Teachers of 8 to 14 year olds want pupils to program something that reacts to people. They need a wooden animatronic robot head kit: a head on a small body that turns, nods, lights its eyes and mouth, and senses light, sound and the distance to whoever stands before it. Pupils build it at a desk with hand tools and no glue, take it apart at the end of term, and decorate the face with card or felt. It lives indoors, gets leaned on, and is mostly looked at from above.

Schools buy by the class set, so this is a cheap product and cost matters at every choice. The maker is a small teaching-kit firm with sheet cutting, printing, light machining and bench assembly, and with contract moulders, metal shops, board houses and catalogue suppliers within reach.

| Target or limit | Value |
|---|---|
| Volume | 1,500 kits a year |
| Head turn | at least 80° each way |
| Head nod | at least 35° up, and some way below level |
| Speed | a quarter turn in 0.5 s |
| Decoration on the face | 30 g |
| Hand leaning on top of the head | 50 N, nothing broken |
| Supply | 5 V, portable, 2.5 W on average, 6 h |
| Robot in any pose, without loose leads | 200 x 200 mm on the table, 250 mm high |
| Mass with control and supply | 500 g at most |
| Processor | the school's own micro:bit card, 51.6 mm wide, on its 40-way edge |
| Building | no glue; can be taken apart and rebuilt |

## Design

**What the desk asks of it**

Three load cases matter. In play, a light head swings quickly. Under a leaning hand, 50 N comes down on the crown, far more than a cheap small motor can hold. Over the terms, joints are opened and closed by children.

The average of 2.5 W for 6 h is 15 Wh. Four AA cells hold about 10 to 12 Wh and start above 6 V. A 5,000 mAh power bank holds 5 Ah x 3.7 V = 18.5 Wh and gives 5 V, so it wins, though with its lead it takes about 115 g of the 500 g.

**Thirty flat shapes instead of thirty moulds**

| Structure | For | Against |
|---|---|---|
| Laser-cut plywood | no tooling; pupils see how it works | flat shapes only; thickness varies |
| Moulded plastic | cheap pieces | some 30 cavities to pay off over 1,500 kits; not wooden |
| Printed plastic | any shape | 52 pieces a kit is 78,000 prints a year |

Plywood wins. "3 mm" sheet arrives at 2.8 to 3.2 mm, and that decides the joints. A press-fit slot can't suit both ends of that range. Screws and nuts throughout would suit it, but they add bought parts and slow the class. So slots are 3.2 mm wide, and at the deck and in the neck tapered wedges take up the difference. A 10° taper stays put once friction exceeds tan 5° = 0.09, which wood on wood does easily. Flat keys lock the torso and ears, and split-pin paper fasteners stop them creeping out.

**Two servos, each on its own axis**

| Nod drive | Verdict |
|---|---|
| Servo inside the head, on the nod axis | chosen: no linkage, no backlash from rods |
| Servo in the torso with a push rod | the rod would have to rise on the pan axis, where the pan servo's shaft already is |

Both axes use the same standard servo, rated 0.1 N m running, 0.3 N m peak and 300°/s.

- Nod: the head is estimated at 75 g. Even with all of it and the 30 g of decoration at the face, 64 mm from the axis, it needs 0.105 x 9.81 x 0.064 = 0.066 N m.
- Pan: about 145 g at 60 mm, brought to 300°/s in 0.1 s, needs 0.00052 x 52 = 0.027 N m.

The controller limits pan to 90° each way, and nod to 40° up and 10° down.

**A neck that catches a leaning hand**

A separate turntable bearing would carry the hand, but adds a bought part to every kit. Instead the head rides on the servo's shaft, and two wooden skids hover over the torso's top: the neck key in front by 0.4 mm, the spine's tail behind by 0.7 mm. They touch only when someone leans.

Three 64 mm discs form the turntable. The servo's four-arm horn lies in the lowest, and the middle one is screwed down on it. The neck key rises through all three and a peg draws it tight. Behind, an M3 screw and a captive nut pull the spine down. Two ribs, half-lapped under the spine, carry an upright on each side. One holds the nod servo. The other holds a 6 mm aluminium post on which the idle cheek turns.

**Where 50 N goes in the nod**

On the crown's middle, the hand acts 21 mm ahead of the nod axis with the head level. The servo can hold about 0.3 / 0.021 = 14 N there, and the head's own weight brings that down to about 13 N. The head then drops until 1.5° past its lower limit, where a tooth on the servo upright meets the back wall of the crown's cable slot. There the hand's lever is 30 mm and the tooth's 45 mm, so the tooth takes 50 x 30 / 45 = 33 N. On 2 x 3 mm of edge that is 5.5 MPa. A lip behind the crown stops the other direction.

The crown spans 82 mm with its face grain across the head. At its middle, 43 mm of wood remains beside the openings: 50 x 82 / 4 = 1,025 N mm over 43 x 3² / 6 gives 16 MPa, along the grain. Under the crown's tab each cheek keeps 9.4 mm of wood above a window 23 mm wide. All 50 N there would be 50 x 23 / 4 = 288 N mm over 3 x 9.4² / 6, or 6.5 MPa.

**Base and torso**

The torso's tabs pass through the deck and end 17 mm below it, so the feet hold the deck 19 mm off the table. Each foot stands across a corner, which takes the soles out to 71 mm either side of centre. The distance sensor, an HC-SR04, stands on a tongue at the deck's front edge.

Plywood is the heaviest part of the kit, so it is cut away where nothing bears on it. The deck has a 60 x 78 mm well inside the torso and a window on either side of it. The torso's front and back have 60 x 51 mm windows, and each torso side and each cheek has two smaller ones. With a 43 x 61 mm well, 43 x 37 mm windows in front and back and none elsewhere, the kit would weigh 24 g more, or 508 g.

**Materials and processes**

| Pieces | Material | Process | What it asks of the shape |
|---|---|---|---|
| 52 structural pieces, 30 shapes | 3 mm birch plywood | laser cutting | flat outlines, through slots; face grain along the span of crown, spine, ribs, straps and torso top |
| Controller, distance adapter, light and sound boards | FR4 | bought from a board house | small outlines, plated holes |
| Controller tray | ABS | injection moulding | 1.8 mm walls, 1.5° draft, four screw bosses |

The tray is the one piece worth a mould: it needs walls and bosses that flat sheet can't give.

**Controller on the table**

Board and processor card together are 102.5 mm long, and the torso is 84 mm deep inside. So the board lies in its own tray on the table, with the card reaching out behind, and pupils can get at the push-in terminals. With both servos stalled the supply gives 2 A plus about 0.2 A for the rest, within the bank's 2.4 A.

**Leads across two moving joints**

The head's leads go over a strap on the crown, which takes their pull off the lamps and sensors, and drop beside the nod axis, where nodding hardly moves them. The bundle is tied to the spine's tail and the torso's back. These ties are 49 mm apart at mid-pan and 93 mm at either end; 125 mm of free length covers both. The nod servo's lead joins a 150 mm extension on the deck.

**Building and repair**

1. Wedge the feet into the deck; fit the distance sensor.
2. Build the torso round the pan servo and wedge it to the deck.
3. Build discs, key, spine, ribs and idle upright on the bench. Screw them to the horn, then peg on the nod servo's upright.
4. Build the head on its drive cheek. Bring it on from the side, looking up so that the crown passes over the tooth, then close it with the idle cheek.
5. Tie and plug in the leads, keeping them away from the tooth.

Either servo comes out again by drawing pegs, paper fasteners, keys and screws and cutting the cable ties.

**Check against the brief**

| Target | Verdict |
|---|---|
| 1,500 a year | met: one moulding tool, the rest cut or bought |
| Turn 80° each way | met: 90°, or 83° with the horn half a spline tooth off |
| Nod 35° up, below level | met: 40° up, 10° down |
| Quarter turn in 0.5 s | to be tested; 0.3 s at the servo's rated speed |
| 30 g on the face | met: 0.066 N m against 0.1 |
| 50 N hand | missed by the sums over the cheeks and at the crown's back; to be tested on the brow and elsewhere; see below |
| 5 V, 2.5 W, 6 h | to be tested: 15 Wh from 18.5 Wh leaves 19% for losses |
| 200 x 200 x 250 mm | met: the head sweeps 81 mm round the pan axis, so 162 x 165 mm; 224 mm high looking fully up |
| 500 g | to be tested: about 185 g of plywood, 115 g of bank and lead, 74 g of servos and 110 g of other parts and wire make 484 g, and 3.2 mm sheet adds 185 x 0.2 / 3 = 12 g. That leaves only 4 g, so the other estimates have to be weighed |
| micro:bit card | met: 40-way edge socket, 52 mm slot for 51.6 mm |
| Lights and senses | met: two eye lamps and a mouth lamp; light, sound and distance sensors |
| No glue, rebuildable | no glue: met. Rebuilding: wear of slots and paper fasteners is to be tested, and the two cable ties are replaced each time |
| Cheap | not costed; parts, mould and labour have to be added up before release |

**Weak spots**

- A hand on the brow is worse than one on the crown's middle. It acts 59 mm ahead of the pan axis while the front skid is only 24 mm ahead, so the horn is pulled upwards with 50 x 35 / 24 = 73 N. That load passes through its centre screw and through the two small screws that hold the discs on it. The skid touches after 0.4 / 24, or 1°, of tilt, and from there the pull balances the hand: 73 N on the bored spline's 15 mm² is under 5 MPa. Whether the screws and the servo's case hold it has to be tested. The tooth takes 50 x 69 / 45 = 77 N.
- The front skid is 50 mm wide, so a hand far to one side still loads the pan servo's shaft. Over a cheek that is 50 x (43 - 25) = 900 N mm, or about 69 MPa at the 5.3 mm root of its bored acetal spline, and the acetal yields near there. A 34 mm skid would leave 50 x (43 - 17) = 1,300 N mm, or about 99 MPa. A wider one would soon meet the torso sides' risers, which the skid's corners clear by 1.3 mm, so the pan servo needs a metal output shaft.
- The crown is held only ahead of its cable slots. A hand 25 mm behind their front edge puts 50 x 25 / (34 x 3² / 6) = 25 MPa on the wood between and beside them, across the face grain, where birch plywood this thin bears only about 10 MPa. The cheeks must rise there to take a second pair of tabs.
- Pan has no wooden stop; only the controller and the servo's own stops limit it.
- The servos have no brake. With the power off, the head is held only by gear friction.

**Next**

The metal shaft, the crown's rear tabs and the costing come first. Then four tests hold up the release.

1. Weigh a whole kit with its leads.
2. Lean 50 N on its brow, its crown's back and over each cheek.
3. Time a quarter turn, and run it for 6 h at 2.5 W.
4. Rebuild it repeatedly.

design.py (build123d, millimetres) builds the pieces and their assembly, and ends with product, the parts list, where each made piece names the folder of its shop programs. Its other words: bodies: what moves as one, the first standing still; joins: how the copies of a body hold; joints: a tree, each at 0 in the pose drawn; stops: copies that meet at the end of a range; cables: drawn only; order: each copy with the way it comes from, and how far; show: about six seconds of the product at work; beside: lies by the product; in_place: wound, tied or threaded where it sits; yearly: how many are made in a year; spec: the ratings, loads, sizes and flows of such a product; drives: what moves each axis; tools: tool points with their payload. Part 1 of 2:

FILE: design.py
"""Animatronic robot kit: a pan and nod head on a torso, slotted together from laser-cut plywood."""

from math import cos, pi, radians, sin, tan

from build123d import *


# Sheet and joints; every joint takes sheet of 2.8 to 3.2
T = 3
PLAY = 0.2
SLOT = T + PLAY
BITE = 0.08  # a wedge or key is this much larger than its slot; its taper takes up the scatter of the cut
DRAW = 0.2  # a wedge's or key's slot begins this far inside the plate that it locks, so that it bears on a thin sheet too
KEY_REACH = 6.5  # from a tab's shoulder to the far end of its slot: room for a plate and a key of the thickest sheet
KEY_SLOT = KEY_REACH - T + DRAW
KEY_AT = KEY_REACH - KEY_SLOT / 2
BRAD_HOLE = 3
M3_HOLE, M3_CLOSE = 3.4, 3.2
TAPPING_HOLE = 2.4
PCB = 1.6
PITCH = 2.54

PAN, NOD = -31, 17
PAN_TRAVEL = 90
NOD_UP, NOD_DOWN = 40, 10  # from level, limited by the program
NOD_OVERRUN = 1.5  # this far past either limit the crown butts on the servo upright

# Deck and feet
DECK_W, DECK_D, DECK_R = 129, 133, 5
DECK_Z = 19
DECK_TOP = DECK_Z + T
TONGUE_W, TONGUE_OUT, TONGUE_R = 55, 7, 4
WELL_W, WELL_D = 60, 78
DECK_WINDOW_X, DECK_WINDOW_W, DECK_WINDOW_D = 51, 14, 44
FOOT_X, FOOT_Y = 49, 51
FOOT_SOLE, FOOT_SHOULDER = 60, 42
POST_W, POST_H, POST_R = 19, 17, 3
WEDGE_R, WEDGE_EYE, WEDGE_NOSE, WEDGE_TAPER, WEDGE_HOLE = 6.6, 6.5, 8.5, 10, 5

# Torso
TORSO_W, TORSO_D, TORSO_H = 78, 84, 71
TORSO_TOP = DECK_TOP + TORSO_H
WING_W, WING_Z = 88, 22.5
WINDOW_W, WINDOW_H, WINDOW_Z, WINDOW_R = 60, 51, 33.5, 5
SIDE_WINDOW_W = 14
LOCK_Z, LOCK_H, LOCK_OUT, LOCK_R = 44, 30, 9, 5
KEY_W, KEY_IN = 20, 5.7
LUG_X, LUG_R = 44.5, 6
DOOR_W, DOOR_H = 31, 30
ANCHOR_Y = 29  # tabs down through the deck
PORT_W, PORT_H, PORT_Z = 13, 10, 51.5
STRAP_Z, STRAP_SPAN, STRAP_W, STRAP_END = 48, 27, 6, 9.5
PAN_Y = -10.5
LOBE_R, LOBE_NOTCH = 48, 25
RISER_W, RISER_H = 22, 5
TOP_TAB_W, TOP_TAB_OUT = 14, 3

# Standard servo, from its shaft and the underside of its flange
SERVO_L, SERVO_W, SERVO_SHAFT = 40, 20, 10
SERVO_BELOW, SERVO_ABOVE, SERVO_BOSS = 26, 10, 12
FLANGE_L, FLANGE_W, FLANGE_T = 54, 19, 2.5
SERVO_HOLES = [(x, SERVO_SHAFT + y) for x in (-5, 5) for y in (-24.25, 24.25)]
BAY_L, BAY_W = 41, 20.5
GROMMET_Z, GROMMET_OUT = -22, 1.5
SPLINE_D, SPLINE_TEETH, SPLINE_TOP = 5.9, 25, 16.5
HORN_TOP, HORN_T, HORN_SPAN, HORN_ARM, HORN_HUB, HORN_SCREW = 18, 2.5, 32, 5, 9, 9.7

# Neck: y runs back from the pan axis, z up from the top disc
DISC_D, STACK = 64, 3 * T
DISC_NOTCH, CLAMP_SCREW_Y = 4, 22.5
PILOT_HOLE, HEAD_HOLE = 6, 5
DISC_TOP = TORSO_TOP + HORN_TOP - T + STACK
SKID_Y, SKID_W = -21, 50  # its corners swing 1.3 clear of the torso sides' risers
SKID_GAP, TAIL_GAP = 0.4, 0.7  # over the torso's top; 0.2 and 0.3 are left with the worst sheet
STEM_W, STEM_H, STEM_DRAW = 10, 33, 1
NOD_Y, NOD_Z = 10, 27

# The neck's frame, inside the head
FRAME_H = 15
RIB_YS = (-12, 13)
RIB_TAB, RIB_TAB_OUT, RIB_TAB_Z = 10, 10, 9
PEG_R, PEG_EYE, PEG_NOSE = 3.5, 7, 9
TAIL_FROM, TAIL_TO, TAIL_ARM, TAIL_ARM_H = 40.5, 46.5, 58, 9
NUT_Z, NUT_AF, NUT_H = 3.5, 5.5, 2.4  # the spine's pocket takes an ISO 4032 M3 nut by its flats
UPRIGHT_FRONT, UPRIGHT_BACK = RIB_YS[0] - 7, RIB_YS[1] + 10
REST_W, LIP_W = 7, 5  # the rear horn's land under the crown, and its lip behind the crown's edge
TOOTH_W, TOOTH_RISE = 4, 2  # the front horn's tip, which rises into the crown's slot
PIVOT_D, PIVOT_L = 6, 22
WASHER_T, BROAD_WASHER_T = 0.5, 0.8

# The leads that cross the pan joint are one bundle, tied to the spine's tail and to the torso's back
BUNDLE_R, TIE_W, TIE_T, TIE_HOLE = 3.8, 2.5, 1, 3
NECK_TIE_Y, BACK_TIE_Z = 53, 65
# The nod servo's plug and its extension lie on the deck, behind the torso
COUPLING_AT, COUPLING_H, COUPLING_L, SHROUD_L = (6, 57), 4, 10, 8

# Head: y runs back from the face, z up from the chin
FACE_W, FACE_H = 82, 73
CHEEK_X = FACE_W / 2 + PLAY
UPRIGHT_X = CHEEK_X - HORN_TOP
EAR_Z, EAR_H, EAR_TIP, EAR_R, EAR_KEY_W = 36.5, 30, 55.5, 5, 21
EYE_X, EYE_Z, EYE_D = 12, 44, 19
NOSE_Z, NOSE_D = 37, 3
MOUTH_W, MOUTH_H, MOUTH_Z, MOUTH_R = 28, 7, 19, 4
EYE_PLATE_Y = 12
LED_D, LED_FLANGE, LED_GRIP, LAMP_LEGS = 5, 5.8, 4.9, 4
CHIN_X, CHIN_W, CHIN_H = 20.7, 13.5, 5.7
PIVOT_Y, PIVOT_Z, PIVOT_HOLE = 64, 27, 6.5
CHEEK_APEX, CHEEK_BRAD = -11.5, -5.5
CHEEK_CHIN, CHEEK_BROW = (-3, 0), (-4, 74)
CHEEK_WINDOWS = [((35.5, 35), (23, 54)), ((61.5, 55), (17, 14))]  # clear of the ear key, the crown key and the horn
CHEEK_ARCS = [((26, 82.5), (66, 72.5)), ((82.5, 56), (90, 33)), ((79.5, 9.5), (56, 0))]
EAR_KEY_BACK, EAR_KEY_CORNER = 22, -8.3
SHELF_W, SHELF_TAB, SHELF_OUT, SHELF_Y = 25.5, 18, 1, 7.6
LAMP_SHELF_Z, MIC_SHELF_Z = 32.5, 9.5
MIC_D, SENSOR_BRAD = 6, 7.5
CROWN_Z, CROWN_BACK, CROWN_R = 71.5, 81, 18
CROWN_TOP = CROWN_Z + T
BRIDGE_W, BROW_W, BROW_HOLE_Y = 30, 20, 8
CROWN_TAB_Y, CROWN_TAB_W, CROWN_TAB_TIP, CROWN_KEY_W = 30, 20, 50.5, 14.5
CROWN_KEY_HEAD, CROWN_KEY_UP, CROWN_KEY_DOWN = 28, 7.5, 8
CROWN_KEY_TAPER, CROWN_KEY_SPARE = 5, 2
CROWN_HOLES = [(30, 30.5, 3), (23, 38, 4.5)]
CROWN_SLOTS = [(-16.5, 21), (0, 6), (16.5, 21)]
CROWN_SLOT_L = 17
CLAMP_Y, CLAMP_SPAN, CLAMP_W = 55, 63, 7
LIGHT_Y, LIGHT_PORT_X, LIGHT_PORT = 27, -15, (8, 9.5)
LEAD_TIE_AT, LEAD_TIE_R = (20, 50, 87), 2.4

# Distance sensor (HC-SR04) and its holder
RANGER_L, RANGER_H = 45, 20
CAN_D, CAN_H, CAN_X = 16, 12, 13
HOLDER_Y, HOLDER_H, HOLDER_DOWN = -62, 22.5, 10.5
RANGER_GAP = 1.4
HEADER_L = RANGER_GAP + SLOT
HEADER_Y, HEADER_W, HEADER_H = 8.2, 10.2, 2.5
KEEPER_W, KEEPER_TONGUE, KEEPER_FRONT, KEEPER_BACK = 44, 30, -72, -45
KEEPER_BRAD = -50.5
LEAD_HOLE, LEAD_HOLE_AT = 5, (9, -55)

LIGHT_BOARD, LIGHT_PADS = (-19.5, 16, 13), [(LIGHT_PORT_X, k * PITCH) for k in (-1, 0, 1)]
SOUND_BOARD, SOUND_PADS = (-24, 35, 8.4), [(-18.5 + k * PITCH, 0) for k in (-1, 0, 1)]
ADAPTER_PADS = [(k * PITCH, 3) for k in (-1, 0, 1)]  # their solder tails lie in the holder's slot
RANGER_PINS = [((k - 1.5) * PITCH, HEADER_Y) for k in range(4)]
PIN_HOLE = 1

# Controller, in an orange tray on the table
DESK_AT, DESK_TURN = (44, 140), -20
BOARD_W, BOARD_L, BOARD_Z = 58, 68, 11
BOARD_HOLES = [(x, y) for x in (-25.5, 25.5) for y in (-30.5, 18.5)]
TRAY_WALL, TRAY_GAP, TRAY_DRAFT, TRAY_R = 1.8, 0.5, 1.5, 0.6
BOSS_D, BOSS_PILOT = 4.6, 1.8
TERMINALS = {"colour": (8, (-25, 4), -90), "lamp": (6, (-25, -16), -90), "sensor": (9, (-8.5, -30), 0)}
TERMINAL_D, TERMINAL_H, TERMINAL_ENTRY, TERMINAL_HOLE = 6.5, 8.5, 2.5, 1.2
SERVO_PORTS_AT = (22.5, -8)
PORT_PINS = [((k - 1) * PITCH, (port - 1.5) * PITCH) for port in range(4) for k in range(3)]
PLUG_H, PORT_PIN = 14, 6
JACK_AT, JACK_L, JACK_AXIS = (13, -34), 14, 6.5
JACK_PINS, JACK_HOLE = [(0, 13.5), (0, 7.5), (4.7, 10.5)], 1.6  # tip, sleeve and switch pin of the PJ-102A pattern
SOCKET_W, SOCKET_D, SOCKET_H, SOCKET_SLOT = 57, 9, 10, 7.5
CARD_W, CARD_L = 51.6, 42
BANK_L, BANK_W, BANK_AT = 97, 27, (48, 14)
BARREL_GRIP, USB_GRIP = 18, 16

# Brad
BRAD_HEAD, BRAD_DOME, BRAD_LEG, BRAD_STRIP = 8, 2.3, 2.4, 0.3
BRAD_SPREAD, SHORT_SPREAD = 9.5, 4.2

LOW = (Align.CENTER, Align.CENTER, Align.MIN)
HIGH = (Align.CENTER, Align.CENTER, Align.MAX)
UP = (Align.CENTER, Align.MIN)
CUT = Mode.SUBTRACT


def corners(sketch, *points):
    """The sketch's vertices that lie at these points."""
    return [sketch.vertices().sort_by_distance((x, y, 0))[0] for x, y in points]


def both(x, y):
    return (-x, y), (x, y)


def wedge_height(radius, eye, taper, x=0):
    """Height of a wedge's sloping back at x; x = 0 is the face of the tab that it locks."""
    return radius + radius / cos(radians(taper)) + (x - eye) * tan(radians(taper))


WEDGE_SLOT = wedge_height(WEDGE_R, WEDGE_EYE, WEDGE_TAPER) - BITE
PEG_SLOT = wedge_height(PEG_R, PEG_EYE, WEDGE_TAPER) - BITE


def wedge_outline(radius, eye, nose, taper):
    with BuildSketch() as sketch:
        tangent = (eye - radius * sin(radians(taper)), radius + radius * cos(radians(taper)))
        tip = (-nose, wedge_height(radius, eye, taper, -nose))
        with BuildLine():
            Polyline(tangent, tip, (-nose, 0), (eye, 0))
            ThreePointArc((eye, 0), (eye + radius, radius), tangent)
        make_face()
        fillet(corners(sketch, tip, (-nose, 0)), 1)
    return sketch.sketch


def ring(outside, length, bore=M3_CLOSE):
    with BuildPart() as part:
        with BuildSketch():
            Circle(outside / 2)
            Circle(bore / 2, mode=CUT)
        extrude(amount=length)
    return part.part


def servo_bay():
    """Opening for a standard 40 x 20 servo, with a notch for its grommet and four holes on 48.5 x 10."""
    with BuildSketch() as sketch:
        with Locations((0, SERVO_SHAFT)):
            Rectangle(BAY_W, BAY_L)
        with Locations((0, SERVO_SHAFT - BAY_L / 2)):
            Rectangle(4.6, 2 * GROMMET_OUT)
        with Locations(*SERVO_HOLES):
            Circle(M3_HOLE / 2)
    return sketch.sketch


def lamp_seat():
    """Hole for a 5 mm lamp. The dome leads in, three flats grip by 0.05 each, and the lamp's flange stops on the plate."""
    with BuildSketch() as sketch:
        Circle((LED_D + PLAY) / 2)
        RegularPolygon(LED_GRIP / 2, 3, major_radius=False, rotation=90, mode=Mode.INTERSECT)
    return sketch.sketch


def horn_outline(play=0):
    with BuildSketch() as sketch:
        Circle(HORN_HUB / 2 + 1 + play)
        for turn in (0, 90):
            SlotOverall(HORN_SPAN + 2 * play, HORN_ARM + 2 * play, rotation=turn)
    return sketch.sketch


def spline_outline():
    """The 25-tooth output spline of a standard servo."""
    radii = (SPLINE_D / 2, SPLINE_D / 2 - 0.3)
    with BuildSketch() as sketch:
        Polygon(*[(radii[k % 2] * cos(k * pi / SPLINE_TEETH), radii[k % 2] * sin(k * pi / SPLINE_TEETH)) for k in range(2 * SPLINE_TEETH)], align=None)
    return sketch.sketch


# ---------------------------------------------------------------- base

FEET = [(sx * FOOT_X, sy * FOOT_Y, turn) for sx, sy, turn in ((1, 1, 45), (-1, 1, 135), (-1, -1, 225), (1, -1, 315))]
ANCHORS = [(side, y) for side in (-1, 1) for y in (-ANCHOR_Y, ANCHOR_Y)]
SIDE_X = TORSO_W / 2 - T / 2
HOLDER_LEG = (RANGER_L - HEADER_W - PLAY) / 2


def make_deck():
    with BuildPart() as part:
        with BuildSketch() as plan:
            RectangleRounded(DECK_W, DECK_D, DECK_R)
            with Locations((0, -DECK_D / 2)):
                Rectangle(TONGUE_W, 2 * TONGUE_OUT)
            fillet(corners(plan, *both(TONGUE_W / 2, -DECK_D / 2 - TONGUE_OUT)), TONGUE_R)
            RectangleRounded(WELL_W, WELL_D, 2, mode=CUT)
            with Locations(*both(DECK_WINDOW_X, 0)):
                RectangleRounded(DECK_WINDOW_W, DECK_WINDOW_D, 2, mode=CUT)
            with Locations(*[Location((x, y), turn) for x, y, turn in FEET]):
                Rectangle(SLOT, POST_W + PLAY, mode=CUT)
            with Locations(*[(side * SIDE_X, y) for side, y in ANCHORS]):
                Rectangle(SLOT, POST_W + PLAY, mode=CUT)
            with Locations(*both((RANGER_L - HOLDER_LEG) / 2, HOLDER_Y - T / 2)):
                Rectangle(HOLDER_LEG + PLAY, SLOT, mode=CUT)
            with Locations((0, KEEPER_BRAD)):
                Circle(BRAD_HOLE / 2, mode=CUT)
            with Locations(LEAD_HOLE_AT):
                Circle(LEAD_HOLE / 2, mode=CUT)
        extrude(amount=T)
    return part.part


def make_foot():
    with BuildPart() as part:
        with BuildSketch() as plan:
            Polygon(*both(FOOT_SOLE / 2, 0), *both(FOOT_SHOULDER / 2, DECK_Z)[::-1], align=None)
            Rectangle(POST_W, DECK_TOP + POST_H, align=UP)
            fillet(corners(plan, *both(POST_W / 2, DECK_TOP + POST_H)), POST_R)
            fillet(corners(plan, *both(FOOT_SOLE / 2, 0)), 1)
            with Locations((0, DECK_TOP - DRAW)):
                Rectangle(SLOT, WEDGE_SLOT + DRAW, align=UP, mode=CUT)
        extrude(amount=T)
    return part.part


def make_wedge():
    """Draws a foot's or a torso side's tab tight against the deck."""
    outline = wedge_outline(WEDGE_R, WEDGE_EYE, WEDGE_NOSE, WEDGE_TAPER)
    with BuildPart() as part:
        with BuildSketch():
            add(outline)
            with Locations((WEDGE_EYE + 0.5, WEDGE_R)):
                Circle(WEDGE_HOLE / 2, mode=CUT)
        extrude(amount=T)
    return part.part


RISER_Y = PAN_Y - RISER_W / 2


def make_torso_side():
    reach = TORSO_D / 2 + T + LOCK_OUT
    with BuildPart() as part:
        with BuildSketch() as plan:
            Rectangle(TORSO_D, TORSO_H, align=UP)
            with Locations((0, LOCK_Z)):
                RectangleRounded(2 * reach, LOCK_H, LOCK_R)
            with Locations((RISER_Y, TORSO_H)):
                Rectangle(RISER_W, RISER_H, align=UP)
            with Locations(*both(ANCHOR_Y, -T - POST_H)):
                Rectangle(POST_W, T + POST_H, align=UP)
            fillet(corners(plan, *[(y + s * POST_W / 2, -T - POST_H) for y in (-ANCHOR_Y, ANCHOR_Y) for s in (-1, 1)]), POST_R)
            with Locations((PAN_Y, TORSO_H - T)):
                Rectangle(LOBE_NOTCH - PAN_Y, T, align=Align.MIN, mode=CUT)
            with Locations((RISER_Y, TORSO_H - T / 2)):
                Rectangle(TOP_TAB_W + PLAY, SLOT, mode=CUT)
            Rectangle(DOOR_W, DOOR_H, align=UP, mode=CUT)
            fillet(corners(plan, *both(DOOR_W / 2, DOOR_H)), 2)
            with Locations((0, PORT_Z)):
                RectangleRounded(PORT_W, PORT_H, 1, mode=CUT)
            with Locations(*both(ANCHOR_Y, WINDOW_Z)):
                RectangleRounded(SIDE_WINDOW_W, WINDOW_H, 2, mode=CUT)
            with Locations(*both(STRAP_SPAN / 2, STRAP_Z)):
                Circle(BRAD_HOLE / 2, mode=CUT)
            with Locations(*both(TORSO_D / 2 + KEY_AT, LOCK_Z)):
                Rectangle(KEY_SLOT, KEY_W + PLAY, mode=CUT)
            with Locations(*both(ANCHOR_Y, -T - WEDGE_SLOT)):
                Rectangle(SLOT, WEDGE_SLOT + DRAW, align=UP, mode=CUT)
        extrude(amount=T)
    return part.part


def torso_wall():
    with BuildSketch() as sketch:
        Rectangle(TORSO_W, TORSO_H, align=UP)
        with Locations((0, WING_Z)):
            Rectangle(WING_W, TORSO_H - WING_Z, align=UP)
        with Locations(*both(LUG_X, LOCK_Z)):
            Circle(LUG_R)
            Circle(BRAD_HOLE / 2, mode=CUT)
        with Locations(*both(SIDE_X, LOCK_Z)):
            Rectangle(SLOT, LOCK_H + PLAY, mode=CUT)
        with Locations((0, WINDOW_Z)):
            RectangleRounded(WINDOW_W, WINDOW_H, WINDOW_R, mode=CUT)
    return sketch.sketch


def make_torso_front():
    outline = torso_wall()
    with BuildPart() as part:
        extrude(outline, amount=T)
    return part.part


def make_torso_back():
    """Its window lets the torso's leads out, and the head's leads are tied to it"""
    outline = torso_wall()
    with BuildPart() as part:
        with BuildSketch():
            add(outline)
            with Locations(*both((T + TIE_HOLE) / 2, BACK_TIE_Z)):
                Rectangle(TIE_HOLE, TIE_HOLE, mode=CUT)
        extrude(amount=T)
    return part.part


def make_torso_key():
    """Its shoulder, at x = 0, stops on the side's tab."""
    with BuildPart() as part:
        with BuildSketch() as plan:
            Rectangle((WING_W - TORSO_W) / 2, LOCK_H, align=(Align.MIN, Align.CENTER))
            Rectangle(KEY_IN, KEY_W, align=(Align.MAX, Align.CENTER))
            fillet(corners(plan, (-KEY_IN, -KEY_W / 2), (-KEY_IN, KEY_W / 2)), 1)
            with Locations((LUG_X - TORSO_W / 2, 0)):
                Circle(LUG_R - 0.5)
                Circle(BRAD_HOLE / 2, mode=CUT)
        extrude(amount=T)
    return part.part


def make_torso_top():
    """Carries the pan servo. Its lobes are the track of the neck's tail skid. The face grain spans from side to side."""
    bay = servo_bay()
    with BuildPart() as part:
        with BuildSketch():
            with Locations((0, PAN_Y)):
                Circle(LOBE_R)
                Rectangle(2 * LOBE_R, LOBE_R, align=UP, mode=Mode.INTERSECT)
            Rectangle(2 * SIDE_X - SLOT, TORSO_D)
            with Locations((0, RISER_Y)):
                RectangleRounded(TORSO_W + 2 * TOP_TAB_OUT, TOP_TAB_W, 2)
            with Locations((0, PAN_Y)):
                add(bay, mode=CUT)
        extrude(amount=T)
    return part.part


def strap(span, width, end):
    with BuildPart() as part:
        with BuildSketch():
            Rectangle(span, width)
            with Locations(*both(span / 2, 0)):
                Circle(end / 2)
                Circle(BRAD_HOLE / 2, mode=CUT)
        extrude(amount=T)
    return part.part


def make_side_strap():
    return strap(STRAP_SPAN, STRAP_W, STRAP_END)


def make_sensor_holder():
    """Straddles the header between the sensor's two boards; its legs go down through the deck."""
    with BuildPart() as part:
        with BuildSketch():
            with Locations((0, -HOLDER_DOWN)):
                Rectangle(RANGER_L, HOLDER_DOWN + HOLDER_H, align=UP)
                Rectangle(HEADER_W + PLAY, HOLDER_DOWN + RANGER_H / 2 + HEADER_Y + HEADER_H / 2, align=UP, mode=CUT)
            with Locations((0, -KEY_AT)):
                Rectangle(KEEPER_TONGUE + PLAY, KEY_SLOT, mode=CUT)
        extrude(amount=T)
    return part.part


def make_sensor_keeper():
    with BuildPart() as part:
        with BuildSketch() as plan:
            with Locations((0, KEEPER_FRONT)):
                Rectangle(KEEPER_W, HOLDER_Y - T - KEEPER_FRONT, align=UP)
                Rectangle(KEEPER_TONGUE, KEEPER_BACK - KEEPER_FRONT, align=UP)
            fillet(corners(plan, *both(KEEPER_TONGUE / 2, KEEPER_BACK)), 3)
            with Locations((0, KEEPER_BRAD)):
                Circle(BRAD_HOLE / 2, mode=CUT)
            with Locations(LEAD_HOLE_AT):
                Circle(LEAD_HOLE / 2 - 0.25, mode=CUT)
        extrude(amount=T)
    return part.part


# ---------------------------------------------------------------- neck


def neck_disc():
    """The key in its slot and the spine in its notch take the pan torque as a couple."""
    with BuildSketch() as sketch:
        Circle(DISC_D / 2)
        with Locations((0, DISC_D / 2)):
            Rectangle(SLOT, 2 * DISC_NOTCH, mode=CUT)
        with Locations((0, SKID_Y - T / 2)):
            Rectangle(STEM_W + PLAY, SLOT, mode=CUT)
        with Locations((0, CLAMP_SCREW_Y)):
            Circle(M3_HOLE / 2, mode=CUT)
    return sketch.sketch


def make_horn_disc():
    """The lowest disc: the horn's cross lies in it and drives it."""
    disc, horn = neck_disc(), horn_outline(PLAY)
    with BuildPart() as part:
        with BuildSketch():
            add(disc)
            add(horn, mode=CUT)
        extrude(amount=T)
    return part.part


def make_middle_disc():
    """Screwed down on the horn; the head of the horn's centre screw is its pilot."""
    disc = neck_disc()
    with BuildPart() as part:
        with BuildSketch():
            add(disc)
            Circle(PILOT_HOLE / 2, mode=CUT)
            with Locations(*both(HORN_SCREW, 0)):
                Circle(TAPPING_HOLE / 2, mode=CUT)
        extrude(amount=T)
    return part.part


def make_top_disc():
    """Its holes take the heads of the screws that go into the horn."""
    disc = neck_disc()
    with BuildPart() as part:
        with BuildSketch():
            add(disc)
            with Locations(*both(HORN_SCREW, 0)):
                Circle(HEAD_HOLE / 2, mode=CUT)
        extrude(amount=T)
    return part.part


def make_neck_key():
    """Goes up through the three discs, and its broad end is the front skid. A peg over the spine's toe draws it tight on a stack of 8.4 to 9.6."""
    sole = TORSO_TOP + SKID_GAP - DISC_TOP
    with BuildPart() as part:
        with BuildSketch() as plan:
            with Locations((0, sole)):
                Rectangle(SKID_W, -STACK - sole, align=UP)
                Rectangle(STEM_W, STEM_H - sole, align=UP)
            fillet(corners(plan, *both(SKID_W / 2, sole), *both(STEM_W / 2, STEM_H)), 1.5)
            with Locations((0, -STEM_DRAW)):
                Rectangle(SLOT, STEM_DRAW + FRAME_H + PEG_SLOT, align=UP, mode=CUT)
        extrude(amount=T)
    return part.part


def make_spine():
    """Slides forward on the discs, toe into the key and heel into their notch; a screw from below draws it down by a captive nut. Its tail is the rear skid."""
    toe, heel = SKID_Y - T, DISC_D / 2 - DISC_NOTCH + PLAY
    sole, arm = TORSO_TOP + TAIL_GAP - DISC_TOP, FRAME_H - TAIL_ARM_H
    with BuildPart() as part:
        with BuildSketch() as plan:
            Polygon((toe, 0), (heel, 0), (heel, -STACK), (TAIL_FROM, -STACK - T), (TAIL_FROM, sole), (TAIL_TO, sole), (TAIL_TO, -T), (TAIL_ARM, arm),
                    (TAIL_ARM, FRAME_H), (toe, FRAME_H), align=None)
            chamfer(corners(plan, (toe, 0), (toe, FRAME_H), (heel, -STACK)), 0.5)
            fillet(corners(plan, (TAIL_FROM, sole), (TAIL_TO, sole)), 1)
            fillet(corners(plan, (TAIL_ARM, arm), (TAIL_ARM, FRAME_H)), 2)
            with Locations(*[(y, 0) for y in RIB_YS]):
                Rectangle(SLOT, FRAME_H / 2, align=UP, mode=CUT)
            with Locations((CLAMP_SCREW_Y, 0)):
                Rectangle(M3_CLOSE, FRAME_H / 2, align=UP, mode=CUT)
            with Locations((CLAMP_SCREW_Y, NUT_Z)):
                Rectangle(NUT_AF + PLAY, NUT_H + PLAY, align=UP, mode=CUT)
            with Locations((NECK_TIE_Y, FRAME_H - T - TIE_HOLE / 2)):
                Rectangle(TIE_HOLE, TIE_HOLE, mode=CUT)
        extrude(amount=T)
    return part.part


def make_rib():
    """Half-lapped under the spine, it carries both uprights. The pegs lie flat in its tabs and draw the uprights onto its shoulders."""
    with BuildPart() as part:
        with BuildSketch():
            Rectangle(2 * (UPRIGHT_X - T), FRAME_H, align=UP)
            with Locations((0, RIB_TAB_Z)):
                RectangleRounded(2 * (UPRIGHT_X + RIB_TAB_OUT), RIB_TAB, 2)
            with Locations(*both(UPRIGHT_X + (PEG_SLOT - DRAW) / 2, RIB_TAB_Z)):
                Rectangle(PEG_SLOT + DRAW, SLOT, mode=CUT)
            with Locations((0, FRAME_H / 2)):
                Rectangle(SLOT, FRAME_H / 2, align=UP, mode=CUT)
        extrude(amount=T)
    return part.part


def upright(outline, rounded, radius):
    """A plate that stands on the top disc and takes the tabs of both ribs."""
    with BuildSketch() as sketch:
        Polygon((UPRIGHT_FRONT, 0), (UPRIGHT_BACK, 0), *outline, align=None)
        fillet(corners(sketch, *rounded), radius)
        with Locations(*[(y, RIB_TAB_Z) for y in RIB_YS]):
            Rectangle(SLOT, RIB_TAB + PLAY, mode=CUT)
    return sketch.sketch


def on_upright(nod, *points):
    """Where these points of the head lie on an upright when the head looks up by nod."""
    turn, arms = radians(nod), [(y - PIVOT_Y, z - PIVOT_Z) for y, z in points]
    return [(NOD_Y + back * cos(turn) + high * sin(turn), NOD_Z + high * cos(turn) - back * sin(turn)) for back, high in arms]


def make_servo_upright():
    """Holds the nod servo, which lies on its side with its shaft end forward. Its two horns meet the crown edge on, and bear a hand that forces the head:
    the rear one at the crown's back edge, the front one at the back of its cable slot"""
    half, tail = BAY_W / 2 + 5, NOD_Y + SERVO_SHAFT + FLANGE_L / 2 + 4
    heel, wall, tip = CROWN_BACK + LIP_W, CLAMP_Y + CROWN_SLOT_L / 2, CROWN_Z + TOOTH_RISE
    under = [(UPRIGHT_BACK + 5, NOD_Z - half), (tail, NOD_Z - half)]
    lip = on_upright(NOD_UP + NOD_OVERRUN, (heel, CROWN_Z), (heel, CROWN_TOP), (CROWN_BACK, CROWN_TOP), (CROWN_BACK, CROWN_Z), (CROWN_BACK - REST_W, CROWN_Z))
    saddle = [(tail - 14, NOD_Z + half), (NOD_Y, NOD_Z + half)]
    tooth = on_upright(-NOD_DOWN - NOD_OVERRUN, (wall, CROWN_Z - T), (wall, tip), (wall - TOOTH_W, tip))
    shoulder = [(UPRIGHT_FRONT, NOD_Z + 5)]
    outline, bay = upright([*under, *lip, *saddle, *tooth, *shoulder], under + saddle + shoulder, 5), servo_bay()
    with BuildPart() as part:
        with BuildSketch():
            add(outline)
            with Locations(Location((NOD_Y, NOD_Z), -90)):
                add(bay, mode=CUT)
        extrude(amount=T)
    return part.part


def make_pivot_upright():
    """Holds the idle pivot's post, in line with the nod servo's shaft"""
    top = [(UPRIGHT_BACK, NOD_Z + 10), (NOD_Y - 10, NOD_Z + 10), (UPRIGHT_FRONT, FRAME_H + 3)]
    outline = upright(top, top, 8)
    with BuildPart() as part:
        with BuildSketch():
            add(outline)
            with Locations((NOD_Y, NOD_Z)):
                Circle(M3_CLOSE / 2, mode=CUT)
        extrude(amount=T)
    return part.part


def make_peg():
    """A small wedge that draws the neck's joints tight; 3.4 of travel each way takes up the scatter of three sheets"""
    outline = wedge_outline(PEG_R, PEG_EYE, PEG_NOSE, WEDGE_TAPER)
    with BuildPart() as part:
        extrude(outline, amount=T)
    return part.part


# ---------------------------------------------------------------- head


def eared_plate(height):
    """Outline that the face and the eye plate share: two slotted ears and the mouth."""
    with BuildSketch() as sketch:
        Rectangle(FACE_W, height, align=UP)
        with Locations((0, EAR_Z)):
            RectangleRounded(2 * EAR_TIP, EAR_H, EAR_R)
        with Locations(*both(FACE_W / 2 + KEY_AT, EAR_Z)):
            Rectangle(KEY_SLOT, EAR_KEY_W + PLAY, mode=CUT)
        with Locations((0, MOUTH_Z)):
            Rectangle(MOUTH_W, MOUTH_H, mode=CUT)
        fillet(corners(sketch, *both(MOUTH_W / 2, MOUTH_Z - MOUTH_H / 2)), MOUTH_R)
    return sketch.sketch


def make_face_plate():
    outline = eared_plate(FACE_H)
    with BuildPart() as part:
        with BuildSketch():
            add(outline)
            with Locations(*both(EYE_X, EYE_Z)):
                Circle(EYE_D / 2, mode=CUT)
            with Locations((0, NOSE_Z)):
                Circle(NOSE_D / 2, mode=CUT)
        extrude(amount=T)
    return part.part


def make_eye_plate():
    outline, seat = eared_plate(CROWN_TOP), lamp_seat()
    with BuildPart() as part:
        with BuildSketch() as plan:
            add(outline)
            with Locations(*both(CHIN_X, -CHIN_H)):
                Rectangle(CHIN_W, CHIN_H, align=UP)
            fillet(plan.vertices().group_by(Axis.Y)[0], 1)
            with Locations((0, CROWN_Z)):
                Rectangle(BRIDGE_W + PLAY, T, align=UP, mode=CUT)
            with Locations(*both(EYE_X, EYE_Z)):
                add(seat, mode=CUT)
            with Locations((0, LAMP_SHELF_Z + T / 2), (0, MIC_SHELF_Z + T / 2)):
                Rectangle(SHELF_TAB + PLAY, SLOT, mode=CUT)
        extrude(amount=T)
    return part.part


def shelf(*openings):
    """Plugs into the eye plate; the face keeps it there."""
    with BuildPart() as part:
        with BuildSketch():
            with Locations((0, SLOT)):
                Rectangle(SHELF_W, EYE_PLATE_Y - SLOT, align=UP)
                Rectangle(SHELF_TAB, EYE_PLATE_Y + SHELF_OUT - PLAY, align=UP)
            for x, opening in openings:
                with Locations((x, SHELF_Y)):
                    add(opening, mode=CUT)
        extrude(amount=T)
    return part.part


def make_lamp_shelf():
    return shelf((0, lamp_seat()))


def make_microphone_shelf():
    return shelf((0, Circle((MIC_D + PLAY) / 2)), (SENSOR_BRAD, Circle(BRAD_HOLE / 2)))


def cheek(horn_holes):
    with BuildPart() as part:
        with BuildSketch():
            with BuildLine():
                Polyline(CHEEK_ARCS[-1][1], CHEEK_CHIN, (CHEEK_APEX, EAR_Z), CHEEK_BROW)
                start = CHEEK_BROW
                for through, end in CHEEK_ARCS:
                    ThreePointArc(start, through, end)
                    start = end
            make_face()
            with Locations((T / 2, EAR_Z), (EYE_PLATE_Y + T / 2, EAR_Z)):
                Rectangle(SLOT, EAR_H + PLAY, mode=CUT)
            with Locations((CROWN_TAB_Y, CROWN_Z + T / 2)):
                Rectangle(CROWN_TAB_W + PLAY, SLOT, mode=CUT)
            for spot, size in CHEEK_WINDOWS:
                with Locations(spot):
                    RectangleRounded(*size, 4, mode=CUT)
            with Locations((CHEEK_BRAD, EAR_Z)):
                Circle(BRAD_HOLE / 2, mode=CUT)
            with Locations((PIVOT_Y, PIVOT_Z)):
                Circle(PIVOT_HOLE / 2, mode=CUT)
                with PolarLocations(HORN_SCREW, horn_holes):
                    Circle(TAPPING_HOLE / 2, mode=CUT)
        extrude(amount=T)
    return part.part


def make_pivot_cheek():
    return cheek(2)


def make_drive_cheek():
    return cheek(4)  # the horn is screwed and tied to it


def make_ear_key():
    with BuildPart() as part:
        with BuildSketch() as plan:
            Polygon((0, EAR_H / 2), (EAR_KEY_CORNER, EAR_H / 2), (CHEEK_APEX, 0), (EAR_KEY_CORNER, -EAR_H / 2), (0, -EAR_H / 2), align=None)
            Rectangle(EAR_KEY_BACK, EAR_KEY_W, align=(Align.MIN, Align.CENTER))
            fillet(plan.vertices().group_by(Axis.X)[-1], 3)
            with Locations((CHEEK_BRAD, 0)):
                Circle(BRAD_HOLE / 2, mode=CUT)
        extrude(amount=T)
    return part.part


def make_crown():
    front = EYE_PLATE_Y + T
    with BuildPart() as part:
        with BuildSketch() as plan:
            with Locations((0, front)):
                Rectangle(FACE_W, CROWN_BACK - front, align=UP)
            fillet(corners(plan, *both(FACE_W / 2, CROWN_BACK)), CROWN_R)
            with Locations((0, EYE_PLATE_Y)):
                Rectangle(BRIDGE_W, T, align=UP)
            with Locations((0, SLOT)):
                Rectangle(BROW_W, EYE_PLATE_Y - SLOT, align=UP)
            with Locations((0, CROWN_TAB_Y)):
                Rectangle(2 * CROWN_TAB_TIP, CROWN_TAB_W)
            with Locations(*both(FACE_W / 2 + KEY_AT, CROWN_TAB_Y)):
                Rectangle(KEY_SLOT, CROWN_KEY_W, mode=CUT)
            with Locations((0, BROW_HOLE_Y)):
                Circle(LED_D / 2, mode=CUT)
            with Locations((0, LIGHT_Y)):
                Circle((LED_FLANGE + PLAY) / 2, mode=CUT)  # takes the flange of a T-1 3/4 case, so that the light board lies flat
            with Locations((-SENSOR_BRAD, LIGHT_Y), *both(CLAMP_SPAN / 2, CLAMP_Y)):
                Circle(BRAD_HOLE / 2, mode=CUT)
            with Locations((LIGHT_PORT_X, LIGHT_Y)):
                Rectangle(*LIGHT_PORT, mode=CUT)
            for x, y, d in CROWN_HOLES:
                with Locations(*both(x, y)):
                    Circle(d / 2, mode=CUT)
            for x, width in CROWN_SLOTS:
                with Locations((x, CLAMP_Y)):
                    Rectangle(width, CROWN_SLOT_L, mode=CUT)
        extrude(amount=T)
    return part.part


def make_crown_key():
    """Pushed down through the crown's tab until its taper jams; y = 0 is the top of that tab."""
    with BuildPart() as part:
        with BuildSketch():
            with BuildLine():
                half, shank = CROWN_KEY_HEAD / 2, (CROWN_KEY_W + BITE) / 2
                root, tip = (shank + y * tan(radians(CROWN_KEY_TAPER)) for y in (CROWN_KEY_SPARE, -CROWN_KEY_DOWN))
                Polyline((-half, CROWN_KEY_UP - 1), (-half, CROWN_KEY_SPARE), (-root, CROWN_KEY_SPARE), *both(tip, -CROWN_KEY_DOWN),
                         (root, CROWN_KEY_SPARE), (half, CROWN_KEY_SPARE), (half, CROWN_KEY_UP - 2))
                ThreePointArc((half, CROWN_KEY_UP - 2), (0, CROWN_KEY_UP), (-half, CROWN_KEY_UP - 1))
            make_face()
        extrude(amount=T)
    return part.part


def make_crown_strap():
    """The head's leads pass over it and down the slots behind it, which takes their pull off the lamps and sensors."""
    return strap(CLAMP_SPAN, CLAMP_W, CLAMP_W + 1)


# ---------------------------------------------------------------- boards and tray


def sensor_board(outline, brad_x, pins):
    left, right, width = outline
    with BuildPart() as part:
        with BuildSketch():
            with Locations(((left + right) / 2, 0)):
                RectangleRounded(right - left, width, 1)
            with Locations((brad_x, 0)):
                Circle(BRAD_HOLE / 2, mode=CUT)
            with Locations(*pins):
                Circle(PIN_HOLE / 2, mode=CUT)
        extrude(amount=PCB)
    return part.part


def make_light_board():
    return sensor_board(LIGHT_BOARD, -SENSOR_BRAD, [*LIGHT_PADS, *both(PITCH / 2, 0)])


def make_sound_board():
    return sensor_board(SOUND_BOARD, -SENSOR_BRAD, [*SOUND_PADS, *both(PITCH / 2, 0)])


def make_adapter_board():
    """Times the ranger's echo and gives the distance as a voltage on a three-wire lead."""
    with BuildPart() as part:
        with BuildSketch():
            Rectangle(RANGER_L, RANGER_H)
            with Locations(*RANGER_PINS, *ADAPTER_PADS):
                Circle(PIN_HOLE / 2, mode=CUT)
        extrude(amount=PCB)
    return part.part


def terminal_place(name):
    _, spot, turn = TERMINALS[name]
    return Location((*spot, PCB), turn)


def make_controller_board():
    with BuildPart() as part:
        with BuildSketch():
            RectangleRounded(BOARD_W, BOARD_L, 1.5)
            with Locations(*BOARD_HOLES):
                Circle(TAPPING_HOLE / 2, mode=CUT)
            for count, spot, turn in TERMINALS.values():
                with Locations(Location(spot, turn)), GridLocations(PITCH, 0, count, 1):
                    Circle(TERMINAL_HOLE / 2, mode=CUT)
            with Locations(SERVO_PORTS_AT), Locations(*PORT_PINS):
                Circle(PIN_HOLE / 2, mode=CUT)
            with Locations(JACK_AT), Locations(*JACK_PINS):
                Circle(JACK_HOLE / 2, mode=CUT)
        extrude(amount=PCB)
    return part.part


def make_tray():
    """Stands the controller off the table on four screw bosses."""
    height, lean = BOARD_Z + PCB, tan(radians(TRAY_DRAFT))
    inside = (BOARD_W + 2 * TRAY_GAP, BOARD_L + 2 * TRAY_GAP)
    with BuildPart() as part:
        with BuildSketch(Plane.XY.offset(height)):
            RectangleRounded(inside[0] + 2 * TRAY_WALL, inside[1] + 2 * TRAY_WALL, 1.5 + TRAY_WALL)
        extrude(amount=-height, taper=TRAY_DRAFT)
        with BuildSketch(Plane.XY.offset(height)):
            RectangleRounded(*inside, 1.5)
        extrude(amount=TRAY_WALL - height, taper=TRAY_DRAFT, mode=CUT)
        boss = BOARD_Z - TRAY_WALL
        with Locations(*[(x, y, TRAY_WALL) for x, y in BOARD_HOLES]):
            Cone(BOSS_D / 2 + boss * lean / 2, BOSS_D / 2, boss, align=LOW)
        fillet(part.faces().filter_by(Plane.XY).sort_by(Axis.Z)[1].edges(), TRAY_R)
        with Locations(*[(x, y, BOARD_Z) for x, y in BOARD_HOLES]):
            Cone(BOSS_PILOT / 2 - 0.07, BOSS_PILOT / 2, boss - 2, align=HIGH, mode=CUT)
        fillet([end.edge() for end in part.faces().filter_by(Plane.XY).group_by(Axis.Z)[2]], TRAY_R)
    return part.part


# ---------------------------------------------------------------- bought parts


def make_servo_case():
    with BuildPart() as part:
        with BuildSketch(Plane.XY.offset(-SERVO_BELOW)), Locations((0, SERVO_SHAFT)):
            RectangleRounded(SERVO_W, SERVO_L, 1.5)
        extrude(amount=SERVO_BELOW + SERVO_ABOVE)
        with BuildSketch():
            with Locations((0, SERVO_SHAFT)):
                RectangleRounded(FLANGE_W, FLANGE_L, 1.5)
            with Locations(*SERVO_HOLES):
                Circle(2, mode=CUT)
        extrude(amount=FLANGE_T)
        with BuildSketch(Plane.XY.offset(SERVO_ABOVE)):
            Circle(7)
            with Locations((0, 10)):
                Circle(5)
        extrude(amount=SERVO_BOSS - SERVO_ABOVE)
        with Locations((0, -SERVO_SHAFT, GROMMET_Z)):
            Box(4.2, 2 * GROMMET_OUT, 3)
        with Locations((0, 0, SERVO_BOSS)):
            Cylinder(SPLINE_D / 2 + 0.03, 6, align=HIGH, mode=CUT)
    return part.part


def make_servo_output():
    teeth = spline_outline()
    with BuildPart() as part:
        with Locations((0, 0, SERVO_BOSS + 0.5)):
            Cylinder(SPLINE_D / 2, 6.45, align=HIGH)
        with BuildSketch(Plane.XY.offset(SERVO_BOSS + 0.5)):
            add(teeth)
        extrude(amount=SPLINE_TOP - SERVO_BOSS - 0.5)
        with Locations((0, 0, SPLINE_TOP)):
            Cylinder(1.5, 8, align=HIGH, mode=CUT)
    return part.part


def make_horn():
    """The servo's four-arm horn, in the servo's coordinates."""
    arms, teeth = horn_outline(), spline_outline()
    with BuildPart() as part:
        with BuildSketch(Plane.XY.offset(HORN_TOP)):
            add(arms)
            with PolarLocations(HORN_SCREW, 2):
                Circle(1.1, mode=CUT)
            with PolarLocations(HORN_SCREW, 2, 90):
                Circle(0.8, mode=CUT)
        extrude(amount=-HORN_T)
        with Locations((0, 0, HORN_TOP)):
            Cylinder(HORN_HUB / 2, HORN_TOP - SERVO_BOSS - 0.8, align=HIGH)
            Hole(M3_CLOSE / 2)
        with BuildSketch(Plane.XY.offset(SPLINE_TOP)):
            add(teeth)
        extrude(amount=-6, mode=CUT)
    return part.part


def brad(grip, spread):
    """A paper fastener as set: its head bears on z = 0, and its legs lie along x behind the work."""
    outer = ((BRAD_HOLE / 2) ** 2 - (BRAD_LEG / 2) ** 2) ** 0.5
    inner = outer - BRAD_STRIP
    with BuildPart() as part:
        with BuildSketch(Plane.XZ):
            with BuildLine():
                Polyline((0, BRAD_DOME), (0, 0), (BRAD_HEAD / 2 - 0.3, 0))
                rim = ThreePointArc((BRAD_HEAD / 2 - 0.3, 0), (BRAD_HEAD / 2, 0.7), (BRAD_HEAD / 2 - 0.7, 1.5))
                TangentArc((0, BRAD_DOME), rim @ 1, tangent=(1, 0))
            make_face()
        revolve(axis=Axis.Z)
        with BuildSketch(Plane.XZ):
            Polygon((inner, 0), (inner, -grip - BRAD_STRIP), (spread, -grip - BRAD_STRIP), (spread, -grip), (outer, -grip), (outer, 0), align=None)
            mirror(about=Plane.YZ)
        extrude(amount=BRAD_LEG / 2, both=True)
        chamfer([e for e in part.edges().filter_by(Axis.Z) if abs(e.center().X) > spread - 0.1], 0.8)
    return part.part


def make_brad():
    return brad(2 * T, BRAD_SPREAD)


def make_short_brad():
    return brad(T + PCB, SHORT_SPREAD)


def lamp(count, pitch):
    """A 5 mm leaded lamp with its flange on z = 0."""
    with BuildPart() as part:
        Cylinder(LED_FLANGE / 2, 1, align=LOW)
        Cylinder(LED_D / 2, 6.1, align=LOW)
        with Locations((0, 0, 6.1)):
            Sphere(LED_D / 2)
        with GridLocations(pitch, 0, count, 1):
            Box(0.5, 0.5, LAMP_LEGS, align=HIGH)
    return part.part


def make_eye_lamp():
    return lamp(4, PITCH / 2)


def make_mouth_lamp():
    return lamp(2, PITCH)


def make_phototransistor():
    with BuildPart() as part:
        Cylinder(LED_FLANGE / 2, 1, align=LOW)
        Cylinder(LED_D / 2, 4.5, align=LOW)
        with Locations((0, 0, 4.5)):
            Sphere(LED_D / 2)
        with GridLocations(PITCH, 0, 2, 1):
            Cylinder(0.3, PCB + 1, align=HIGH)
    return part.part


def make_microphone():
    with BuildPart() as part:
        Cylinder(MIC_D / 2, 5, align=LOW)
        fillet(part.edges().sort_by(Axis.Z)[-1], 0.5)
        with GridLocations(PITCH, 0, 2, 1):
            Cylinder(0.3, PCB + 1, align=HIGH)
    return part.part


def make_ranger_board():
    """HC-SR04, header up; its front is z = 0 and its chips are on the back."""
    with BuildPart() as part:
        with BuildSketch():
            Rectangle(RANGER_L, RANGER_H)
            with GridLocations(RANGER_L - 3.6, RANGER_H - 3.6, 2, 2):
                Circle(0.9, mode=CUT)
            with Locations(*RANGER_PINS):
                Circle(PIN_HOLE / 2, mode=CUT)
        extrude(amount=-PCB)
        with Locations((0, 0, -PCB)), GridLocations(28, 0, 2, 1):
            Box(4, 9, RANGER_GAP, align=HIGH)
    return part.part


def make_transducer():
    with BuildPart() as part:
        Cylinder(CAN_D / 2, CAN_H, align=LOW)
        fillet(part.edges().sort_by(Axis.Z)[-1], 0.6)
        with Locations((0, 0, CAN_H)):
            Cylinder(CAN_D / 2 - 1.5, 2, align=HIGH, mode=CUT)
    return part.part


def make_transducer_mesh():
    with BuildPart() as part:
        Cylinder(CAN_D / 2 - 1.5, 1, align=LOW)
        with Locations((0, 0, 1)), GridLocations(1.4, 0, 9, 1):
            Box(0.5, CAN_D, 0.2, align=HIGH, mode=CUT)
        with Locations((0, 0, 1)), GridLocations(0, 1.4, 1, 9):
            Box(CAN_D, 0.5, 0.2, align=HIGH, mode=CUT)
    return part.part


def make_crystal():
    with BuildPart() as part:
        with BuildSketch():
            SlotOverall(11, 4.6)
        extrude(amount=0.6)
        with BuildSketch():
            SlotOverall(10, 3.7)
        extrude(amount=3.5)
        fillet(part.edges().group_by(Axis.Z)[-1], 0.5)
    return part.part


def make_ranger_header():
    """The spacer between ranger and adapter, in the ranger's coordinates."""
    with BuildPart() as part:
        with Locations((0, HEADER_Y, -PCB)):
            Box(HEADER_W, HEADER_H, HEADER_L, align=HIGH)
        with Locations(*RANGER_PINS):
            Box(0.64, 0.64, 30, mode=CUT)
    return part.part


def make_ranger_pin():
    with BuildPart() as part:
        with Locations((0, 0, 0.9)):
            Box(0.64, 0.64, 2 * PCB + HEADER_L + 3, align=HIGH)
        Cone(0.95, 0.45, 0.7, align=LOW)
    return part.part


def make_twist_tie():
    """Round the back of the horn, out through the cheek and twisted shut; z = 0 is the cheek's outer face."""
    wire, back = 1, -T - HORN_T
    with BuildPart() as part:
        for level, way_round in ((back - wire, Align.MAX), (0, Align.MIN)):
            with BuildSketch(Plane.XY.offset(level)):
                SlotOverall(2 * HORN_SCREW + wire, 13, rotation=90)
                SlotOverall(2 * HORN_SCREW - wire, 13 - 2 * wire, rotation=90, mode=CUT)
                with Locations((wire / 2 * (1 if way_round == Align.MAX else -1), 0)):
                    Rectangle(20, 30, align=(way_round, Align.CENTER), mode=Mode.INTERSECT)
            extrude(amount=wire)
        with Locations((0, -HORN_SCREW, back - wire), (0, HORN_SCREW, back - wire)):
            Cylinder(wire / 2 + 0.05, 2 * wire - back, align=LOW)
        with BuildSketch(Plane.YZ.offset(6)):
            Polygon((-3, 0.5), (-11.5, 5.8), (-8.3, 8.8), (-5, 6.5), (0, 2.5), (7, 9.2), (9.5, 7), (2.5, 0.5), align=None)
        extrude(amount=0.25, both=True)
    return part.part


def make_cable_tie():
    """As drawn tight round the bundle, which runs along z, and a web of wood"""
    with BuildPart() as part:
        with BuildSketch():
            for band, mode in ((TIE_T, Mode.ADD), (0, CUT)):
                Circle(BUNDLE_R + band, mode=mode)
                Polygon(*both(T / 2 + band, -BUNDLE_R - T - band), *both(BUNDLE_R + band, 0)[::-1], align=None, mode=mode)
        extrude(amount=TIE_W / 2, both=True)
        with Locations((0, BUNDLE_R, 0)):
            Box(4.5, 3.5, 4.5, align=(Align.CENTER, Align.MIN, Align.CENTER))
    return part.part


def make_lead_tie():
    """Gathers the leads that run over the crown; they pass along z."""
    with BuildPart() as part:
        with BuildSketch():
            Circle(LEAD_TIE_R + TIE_T)
            with Locations((0, -LEAD_TIE_R - 2)):
                SlotCenterToCenter(4, 2 * TIE_T, rotation=90)
            Circle(LEAD_TIE_R, mode=CUT)
        extrude(amount=TIE_T, both=True)
    return part.part


def terminal(count):
    """Push-in terminal block, 2.54 pitch; the wires go in from -y."""
    with BuildPart() as part:
        Box(count * PITCH + 0.4, TERMINAL_D, TERMINAL_H, align=LOW)
        chamfer(part.edges().filter_by(Axis.X).group_by(Axis.Z)[-1].sort_by(Axis.Y)[0], 2)
        with GridLocations(PITCH, 0, count, 1):
            Cylinder(0.45, PCB + 1.6, align=HIGH)
            with Locations((0, 1, TERMINAL_H)):
                Box(1.8, 2.6, 1.5, align=LOW)
            with Locations((0, -TERMINAL_D / 2, TERMINAL_ENTRY)):
                Box(1.7, 6, 2, mode=CUT)
    return part.part


def make_colour_terminal():
    return terminal(TERMINALS["colour"][0])


def make_lamp_terminal():
    return terminal(TERMINALS["lamp"][0])


def make_sensor_terminal():
    return terminal(TERMINALS["sensor"][0])


def make_servo_ports():
    with BuildPart() as part:
        Box(3 * PITCH, 4 * PITCH, HEADER_H, align=LOW)
        with Locations(*PORT_PINS):
            Box(0.64, 0.64, HEADER_H, align=LOW, mode=CUT)
    return part.part


def make_port_pin():
    with BuildPart() as part:
        with Locations((0, 0, HEADER_H + PORT_PIN)):
            Box(0.64, 0.64, PORT_PIN + HEADER_H + PCB + 1.4, align=HIGH)
    return part.part


def make_servo_plug():
    """Three sockets at 2.54, the usual servo plug; both long edges of one broad side are bevelled as its key."""
    with BuildPart() as part:
        Box(3 * PITCH, 2.5, PLUG_H, align=LOW)
        chamfer(part.edges().filter_by(Axis.Z).group_by(Axis.Y)[0], 0.5)
        with GridLocations(PITCH, 0, 3, 1):
            Box(0.62, 0.62, PORT_PIN, align=LOW, mode=CUT)
            with Locations((0, 0, PORT_PIN - 1)):
                Box(1.5, 1.5, PLUG_H, align=LOW, mode=CUT)
    return part.part


def make_extension_socket():
    """Takes a servo plug, whose face stops on z = 0."""
    with BuildPart() as part:
        with Locations((0, 0, -COUPLING_L)):
            Box(4 * PITCH, COUPLING_H, COUPLING_L + SHROUD_L, align=LOW)
        Box(3 * PITCH + PLAY, 2.5 + PLAY, SHROUD_L, align=LOW, mode=CUT)
        with GridLocations(PITCH, 0, 3, 1):
            Box(0.64, 0.64, COUPLING_L, align=HIGH, mode=CUT)
            with Locations((0, 0, -HEADER_H)):
                Box(1.5, 1.5, COUPLING_L, align=HIGH, mode=CUT)
    return part.part


def make_extension_pin():
    with BuildPart() as part:
        with Locations((0, 0, PORT_PIN)):
            Box(0.64, 0.64, 2 * PORT_PIN, align=HIGH)
    return part.part


def make_jack():
    """Socket for a 5.5 x 2.1 barrel plug; its mouth is at y = 0."""
    with BuildPart() as part:
        Box(9, JACK_L, 11, align=(Align.CENTER, Align.MIN, Align.MIN))
        with BuildSketch(Plane.XZ), Locations((0, JACK_AXIS)):
            Circle(2.85)
            Circle(1.06, mode=CUT)
        extrude(amount=-9.5, mode=CUT)
        with Locations(*JACK_PINS):
            Box(1, 1, PCB + 1.6, align=HIGH)
    return part.part


def make_barrel_plug():
    with BuildPart() as part:
        Cylinder(4.5, BARREL_GRIP, align=LOW)
        chamfer(part.edges().sort_by(Axis.Z)[-1], 1.5)
        Cylinder(2.75, 9.3, align=HIGH)
        Cylinder(1.05, 9.3, align=HIGH, mode=CUT)
    return part.part


def make_edge_socket():
    """Takes the 40-way edge of a micro:bit; its mouth is at y = 0."""
    with BuildPart() as part:
        Box(SOCKET_W, SOCKET_D, SOCKET_H, align=(Align.CENTER, Align.MAX, Align.MIN))
        with Locations((0, 0, SOCKET_H / 2)):
            Box(CARD_W + 0.4, 2 * SOCKET_SLOT, PCB - 0.02, mode=CUT)
    return part.part

def make_processor_card():
    """micro:bit, from the middle of its connector edge."""
    with BuildPart() as part:
        with BuildSketch() as plan:
            Rectangle(CARD_W, CARD_L, align=UP)
            fillet(plan.vertices().group_by(Axis.Y)[-1], 3)
            with Locations((0, 9.7)), GridLocations(10.8, 0, 5, 1):
                Circle(2, mode=CUT)
        extrude(amount=PCB / 2, both=True)
        with Locations((0, CARD_L / 2 + 2, PCB / 2)):
            with GridLocations(4, 4, 5, 5):
                Box(0.9, 1.7, 0.6, align=LOW)
            with Locations(*both(20, -1)):
                Box(6, 6, 3, align=LOW)
                Cylinder(1.7, 4.3, align=LOW)
        with Locations((0, CARD_L - 2, -PCB / 2)):
            Box(7.5, 5.5, 2.6, align=HIGH)
            with Locations((-18, -2)):
                Box(8, 8, 5.5, align=HIGH)
    return part.part


def make_power_bank():
    """Its USB-A socket (12 x 4.5) is at the -y end."""
    with BuildPart() as part:
        with BuildSketch(Plane.XZ):
            RectangleRounded(BANK_W, BANK_W, 7, align=UP)
        extrude(amount=BANK_L / 2, both=True)
        fillet(part.edges().filter_by(Axis.Y, reverse=True), 1.5)
        with Locations((0, -BANK_L / 2, BANK_W / 2)):
            Box(12.2, 20, 4.48, mode=CUT)
            with Locations((0, 0, 7)):
                Box(8.4, 12, 2.6, mode=CUT)
    return part.part


def make_usb_plug():
    with BuildPart() as part:
        Box(15, USB_GRIP, 8, align=(Align.CENTER, Align.MAX, Align.CENTER))
        fillet(part.edges().filter_by(Axis.Y), 2)
        Box(12, 9.8, 4.5, align=(Align.CENTER, Align.MIN, Align.CENTER))
    return part.part


def pan_screw(d, length, head, height):
    with BuildPart() as part:
        Cylinder(head / 2, height, align=LOW)
        fillet(part.edges().sort_by(Axis.Z)[-1], height / 2)
        Cylinder(d / 2, length, align=HIGH)
        with Locations((0, 0, height)), PolarLocations(0, 2, angular_range=180):
            Box(head / 2, d / 5, height / 2, align=HIGH, mode=CUT)
    return part.part


def make_screw():
    return pan_screw(3, 12, 5.6, 2.4)


def make_horn_screw():
    return pan_screw(3, 8, 5.6, 2.4)


def make_pivot_screw():
    return pan_screw(3, 10, 5.6, 2.4)


def make_clamp_screw():
    return pan_screw(3, 16, 5.6, 2.4)


def make_tapping_screw():
    return pan_screw(2.2, 6.5, 4.2, 1.8)


def nut(height):
    with BuildPart() as part:
        with BuildSketch():
            RegularPolygon(NUT_AF / 2, 6, major_radius=False)
        extrude(amount=NUT_H)
        Cylinder(2.6, height, align=LOW)
        Hole(1.5)
    return part.part


def make_lock_nut():
    return nut(4)


def make_clamp_nut():
    return nut(NUT_H)


def make_washer():
    return ring(7, WASHER_T)


def make_broad_washer():
    return ring(9, BROAD_WASHER_T)


def make_pivot_post():
    """A round spacer, tapped M3 right through; the idle cheek turns on it"""
    with BuildPart() as part:
        Cylinder(PIVOT_D / 2, PIVOT_L, align=LOW)
        chamfer(part.edges().filter_by(GeomType.CIRCLE), 0.3)
        Hole(1.5)
    return part.part


# ---------------------------------------------------------------- places


def at(origin, x, z):
    return Location(Plane(origin=origin, x_dir=x, z_dir=z))


X, Y, Z = Vector(1, 0, 0), Vector(0, 1, 0), Vector(0, 0, 1)


def across(y, z=0):
    """A plate that faces the front, with its back face at y."""
    return at((0, y, z), X, -Y)


def along(x, y=0, z=0):
    """A plate that stands fore and aft, from x to x + T."""
    return at((x, y, z), Y, X)


NECK = Pos(0, PAN_Y, DISC_TOP) * Rot(0, 0, PAN)
HEAD = NECK * Pos(0, NOD_Y, NOD_Z) * Rot(-NOD, 0, 0) * Pos(0, -PIVOT_Y, -PIVOT_Z)
PAN_SERVO = Pos(0, PAN_Y, TORSO_TOP)
PAN_HORN = PAN_SERVO * Rot(0, 0, PAN)
NOD_SERVO = NECK * at((UPRIGHT_X, NOD_Y, NOD_Z), -Z, X)
NOD_HORN = HEAD * along(UPRIGHT_X, PIVOT_Y, PIVOT_Z)
PIVOT = NECK * at((-UPRIGHT_X, NOD_Y, NOD_Z), Y, -X)
RANGER = across(HOLDER_Y - T - RANGER_GAP - PCB, DECK_TOP + RANGER_H / 2)
ADAPTER = RANGER * at((0, 0, -PCB - HEADER_L), -X, -Z)
LIGHT = HEAD * at((0, LIGHT_Y, CROWN_Z), X, -Z)
SOUND = HEAD * at((0, SHELF_Y, MIC_SHELF_Z), -X, -Z)
EYES = [HEAD * at((x, EYE_PLATE_Y + T + 1, EYE_Z), X, -Y) for x in (-EYE_X, EYE_X)]
MOUTH = HEAD * at((0, SHELF_Y, LAMP_SHELF_Z + T + 1), X, -Z)
DESK = Location((*DESK_AT, 0), DESK_TURN)
BOARD = DESK * Pos(0, 0, BOARD_Z)
JACK = BOARD * Pos(*JACK_AT, PCB)
SOCKET = BOARD * Pos(0, BOARD_L / 2, PCB)
PLUGS = [BOARD * Pos(SERVO_PORTS_AT[0], SERVO_PORTS_AT[1] + (k - 1.5) * PITCH, PCB + HEADER_H) for k in range(2)]
BANK = DESK * Pos(*BANK_AT)
CORNERS = [(sx, sy) for sy in (-1, 1) for sx in (-1, 1)]
KEY_FACE = TORSO_D / 2 + T
CLAMP = NECK * Pos(0, CLAMP_SCREW_Y)
POST_END = BROAD_WASHER_T + PIVOT_L
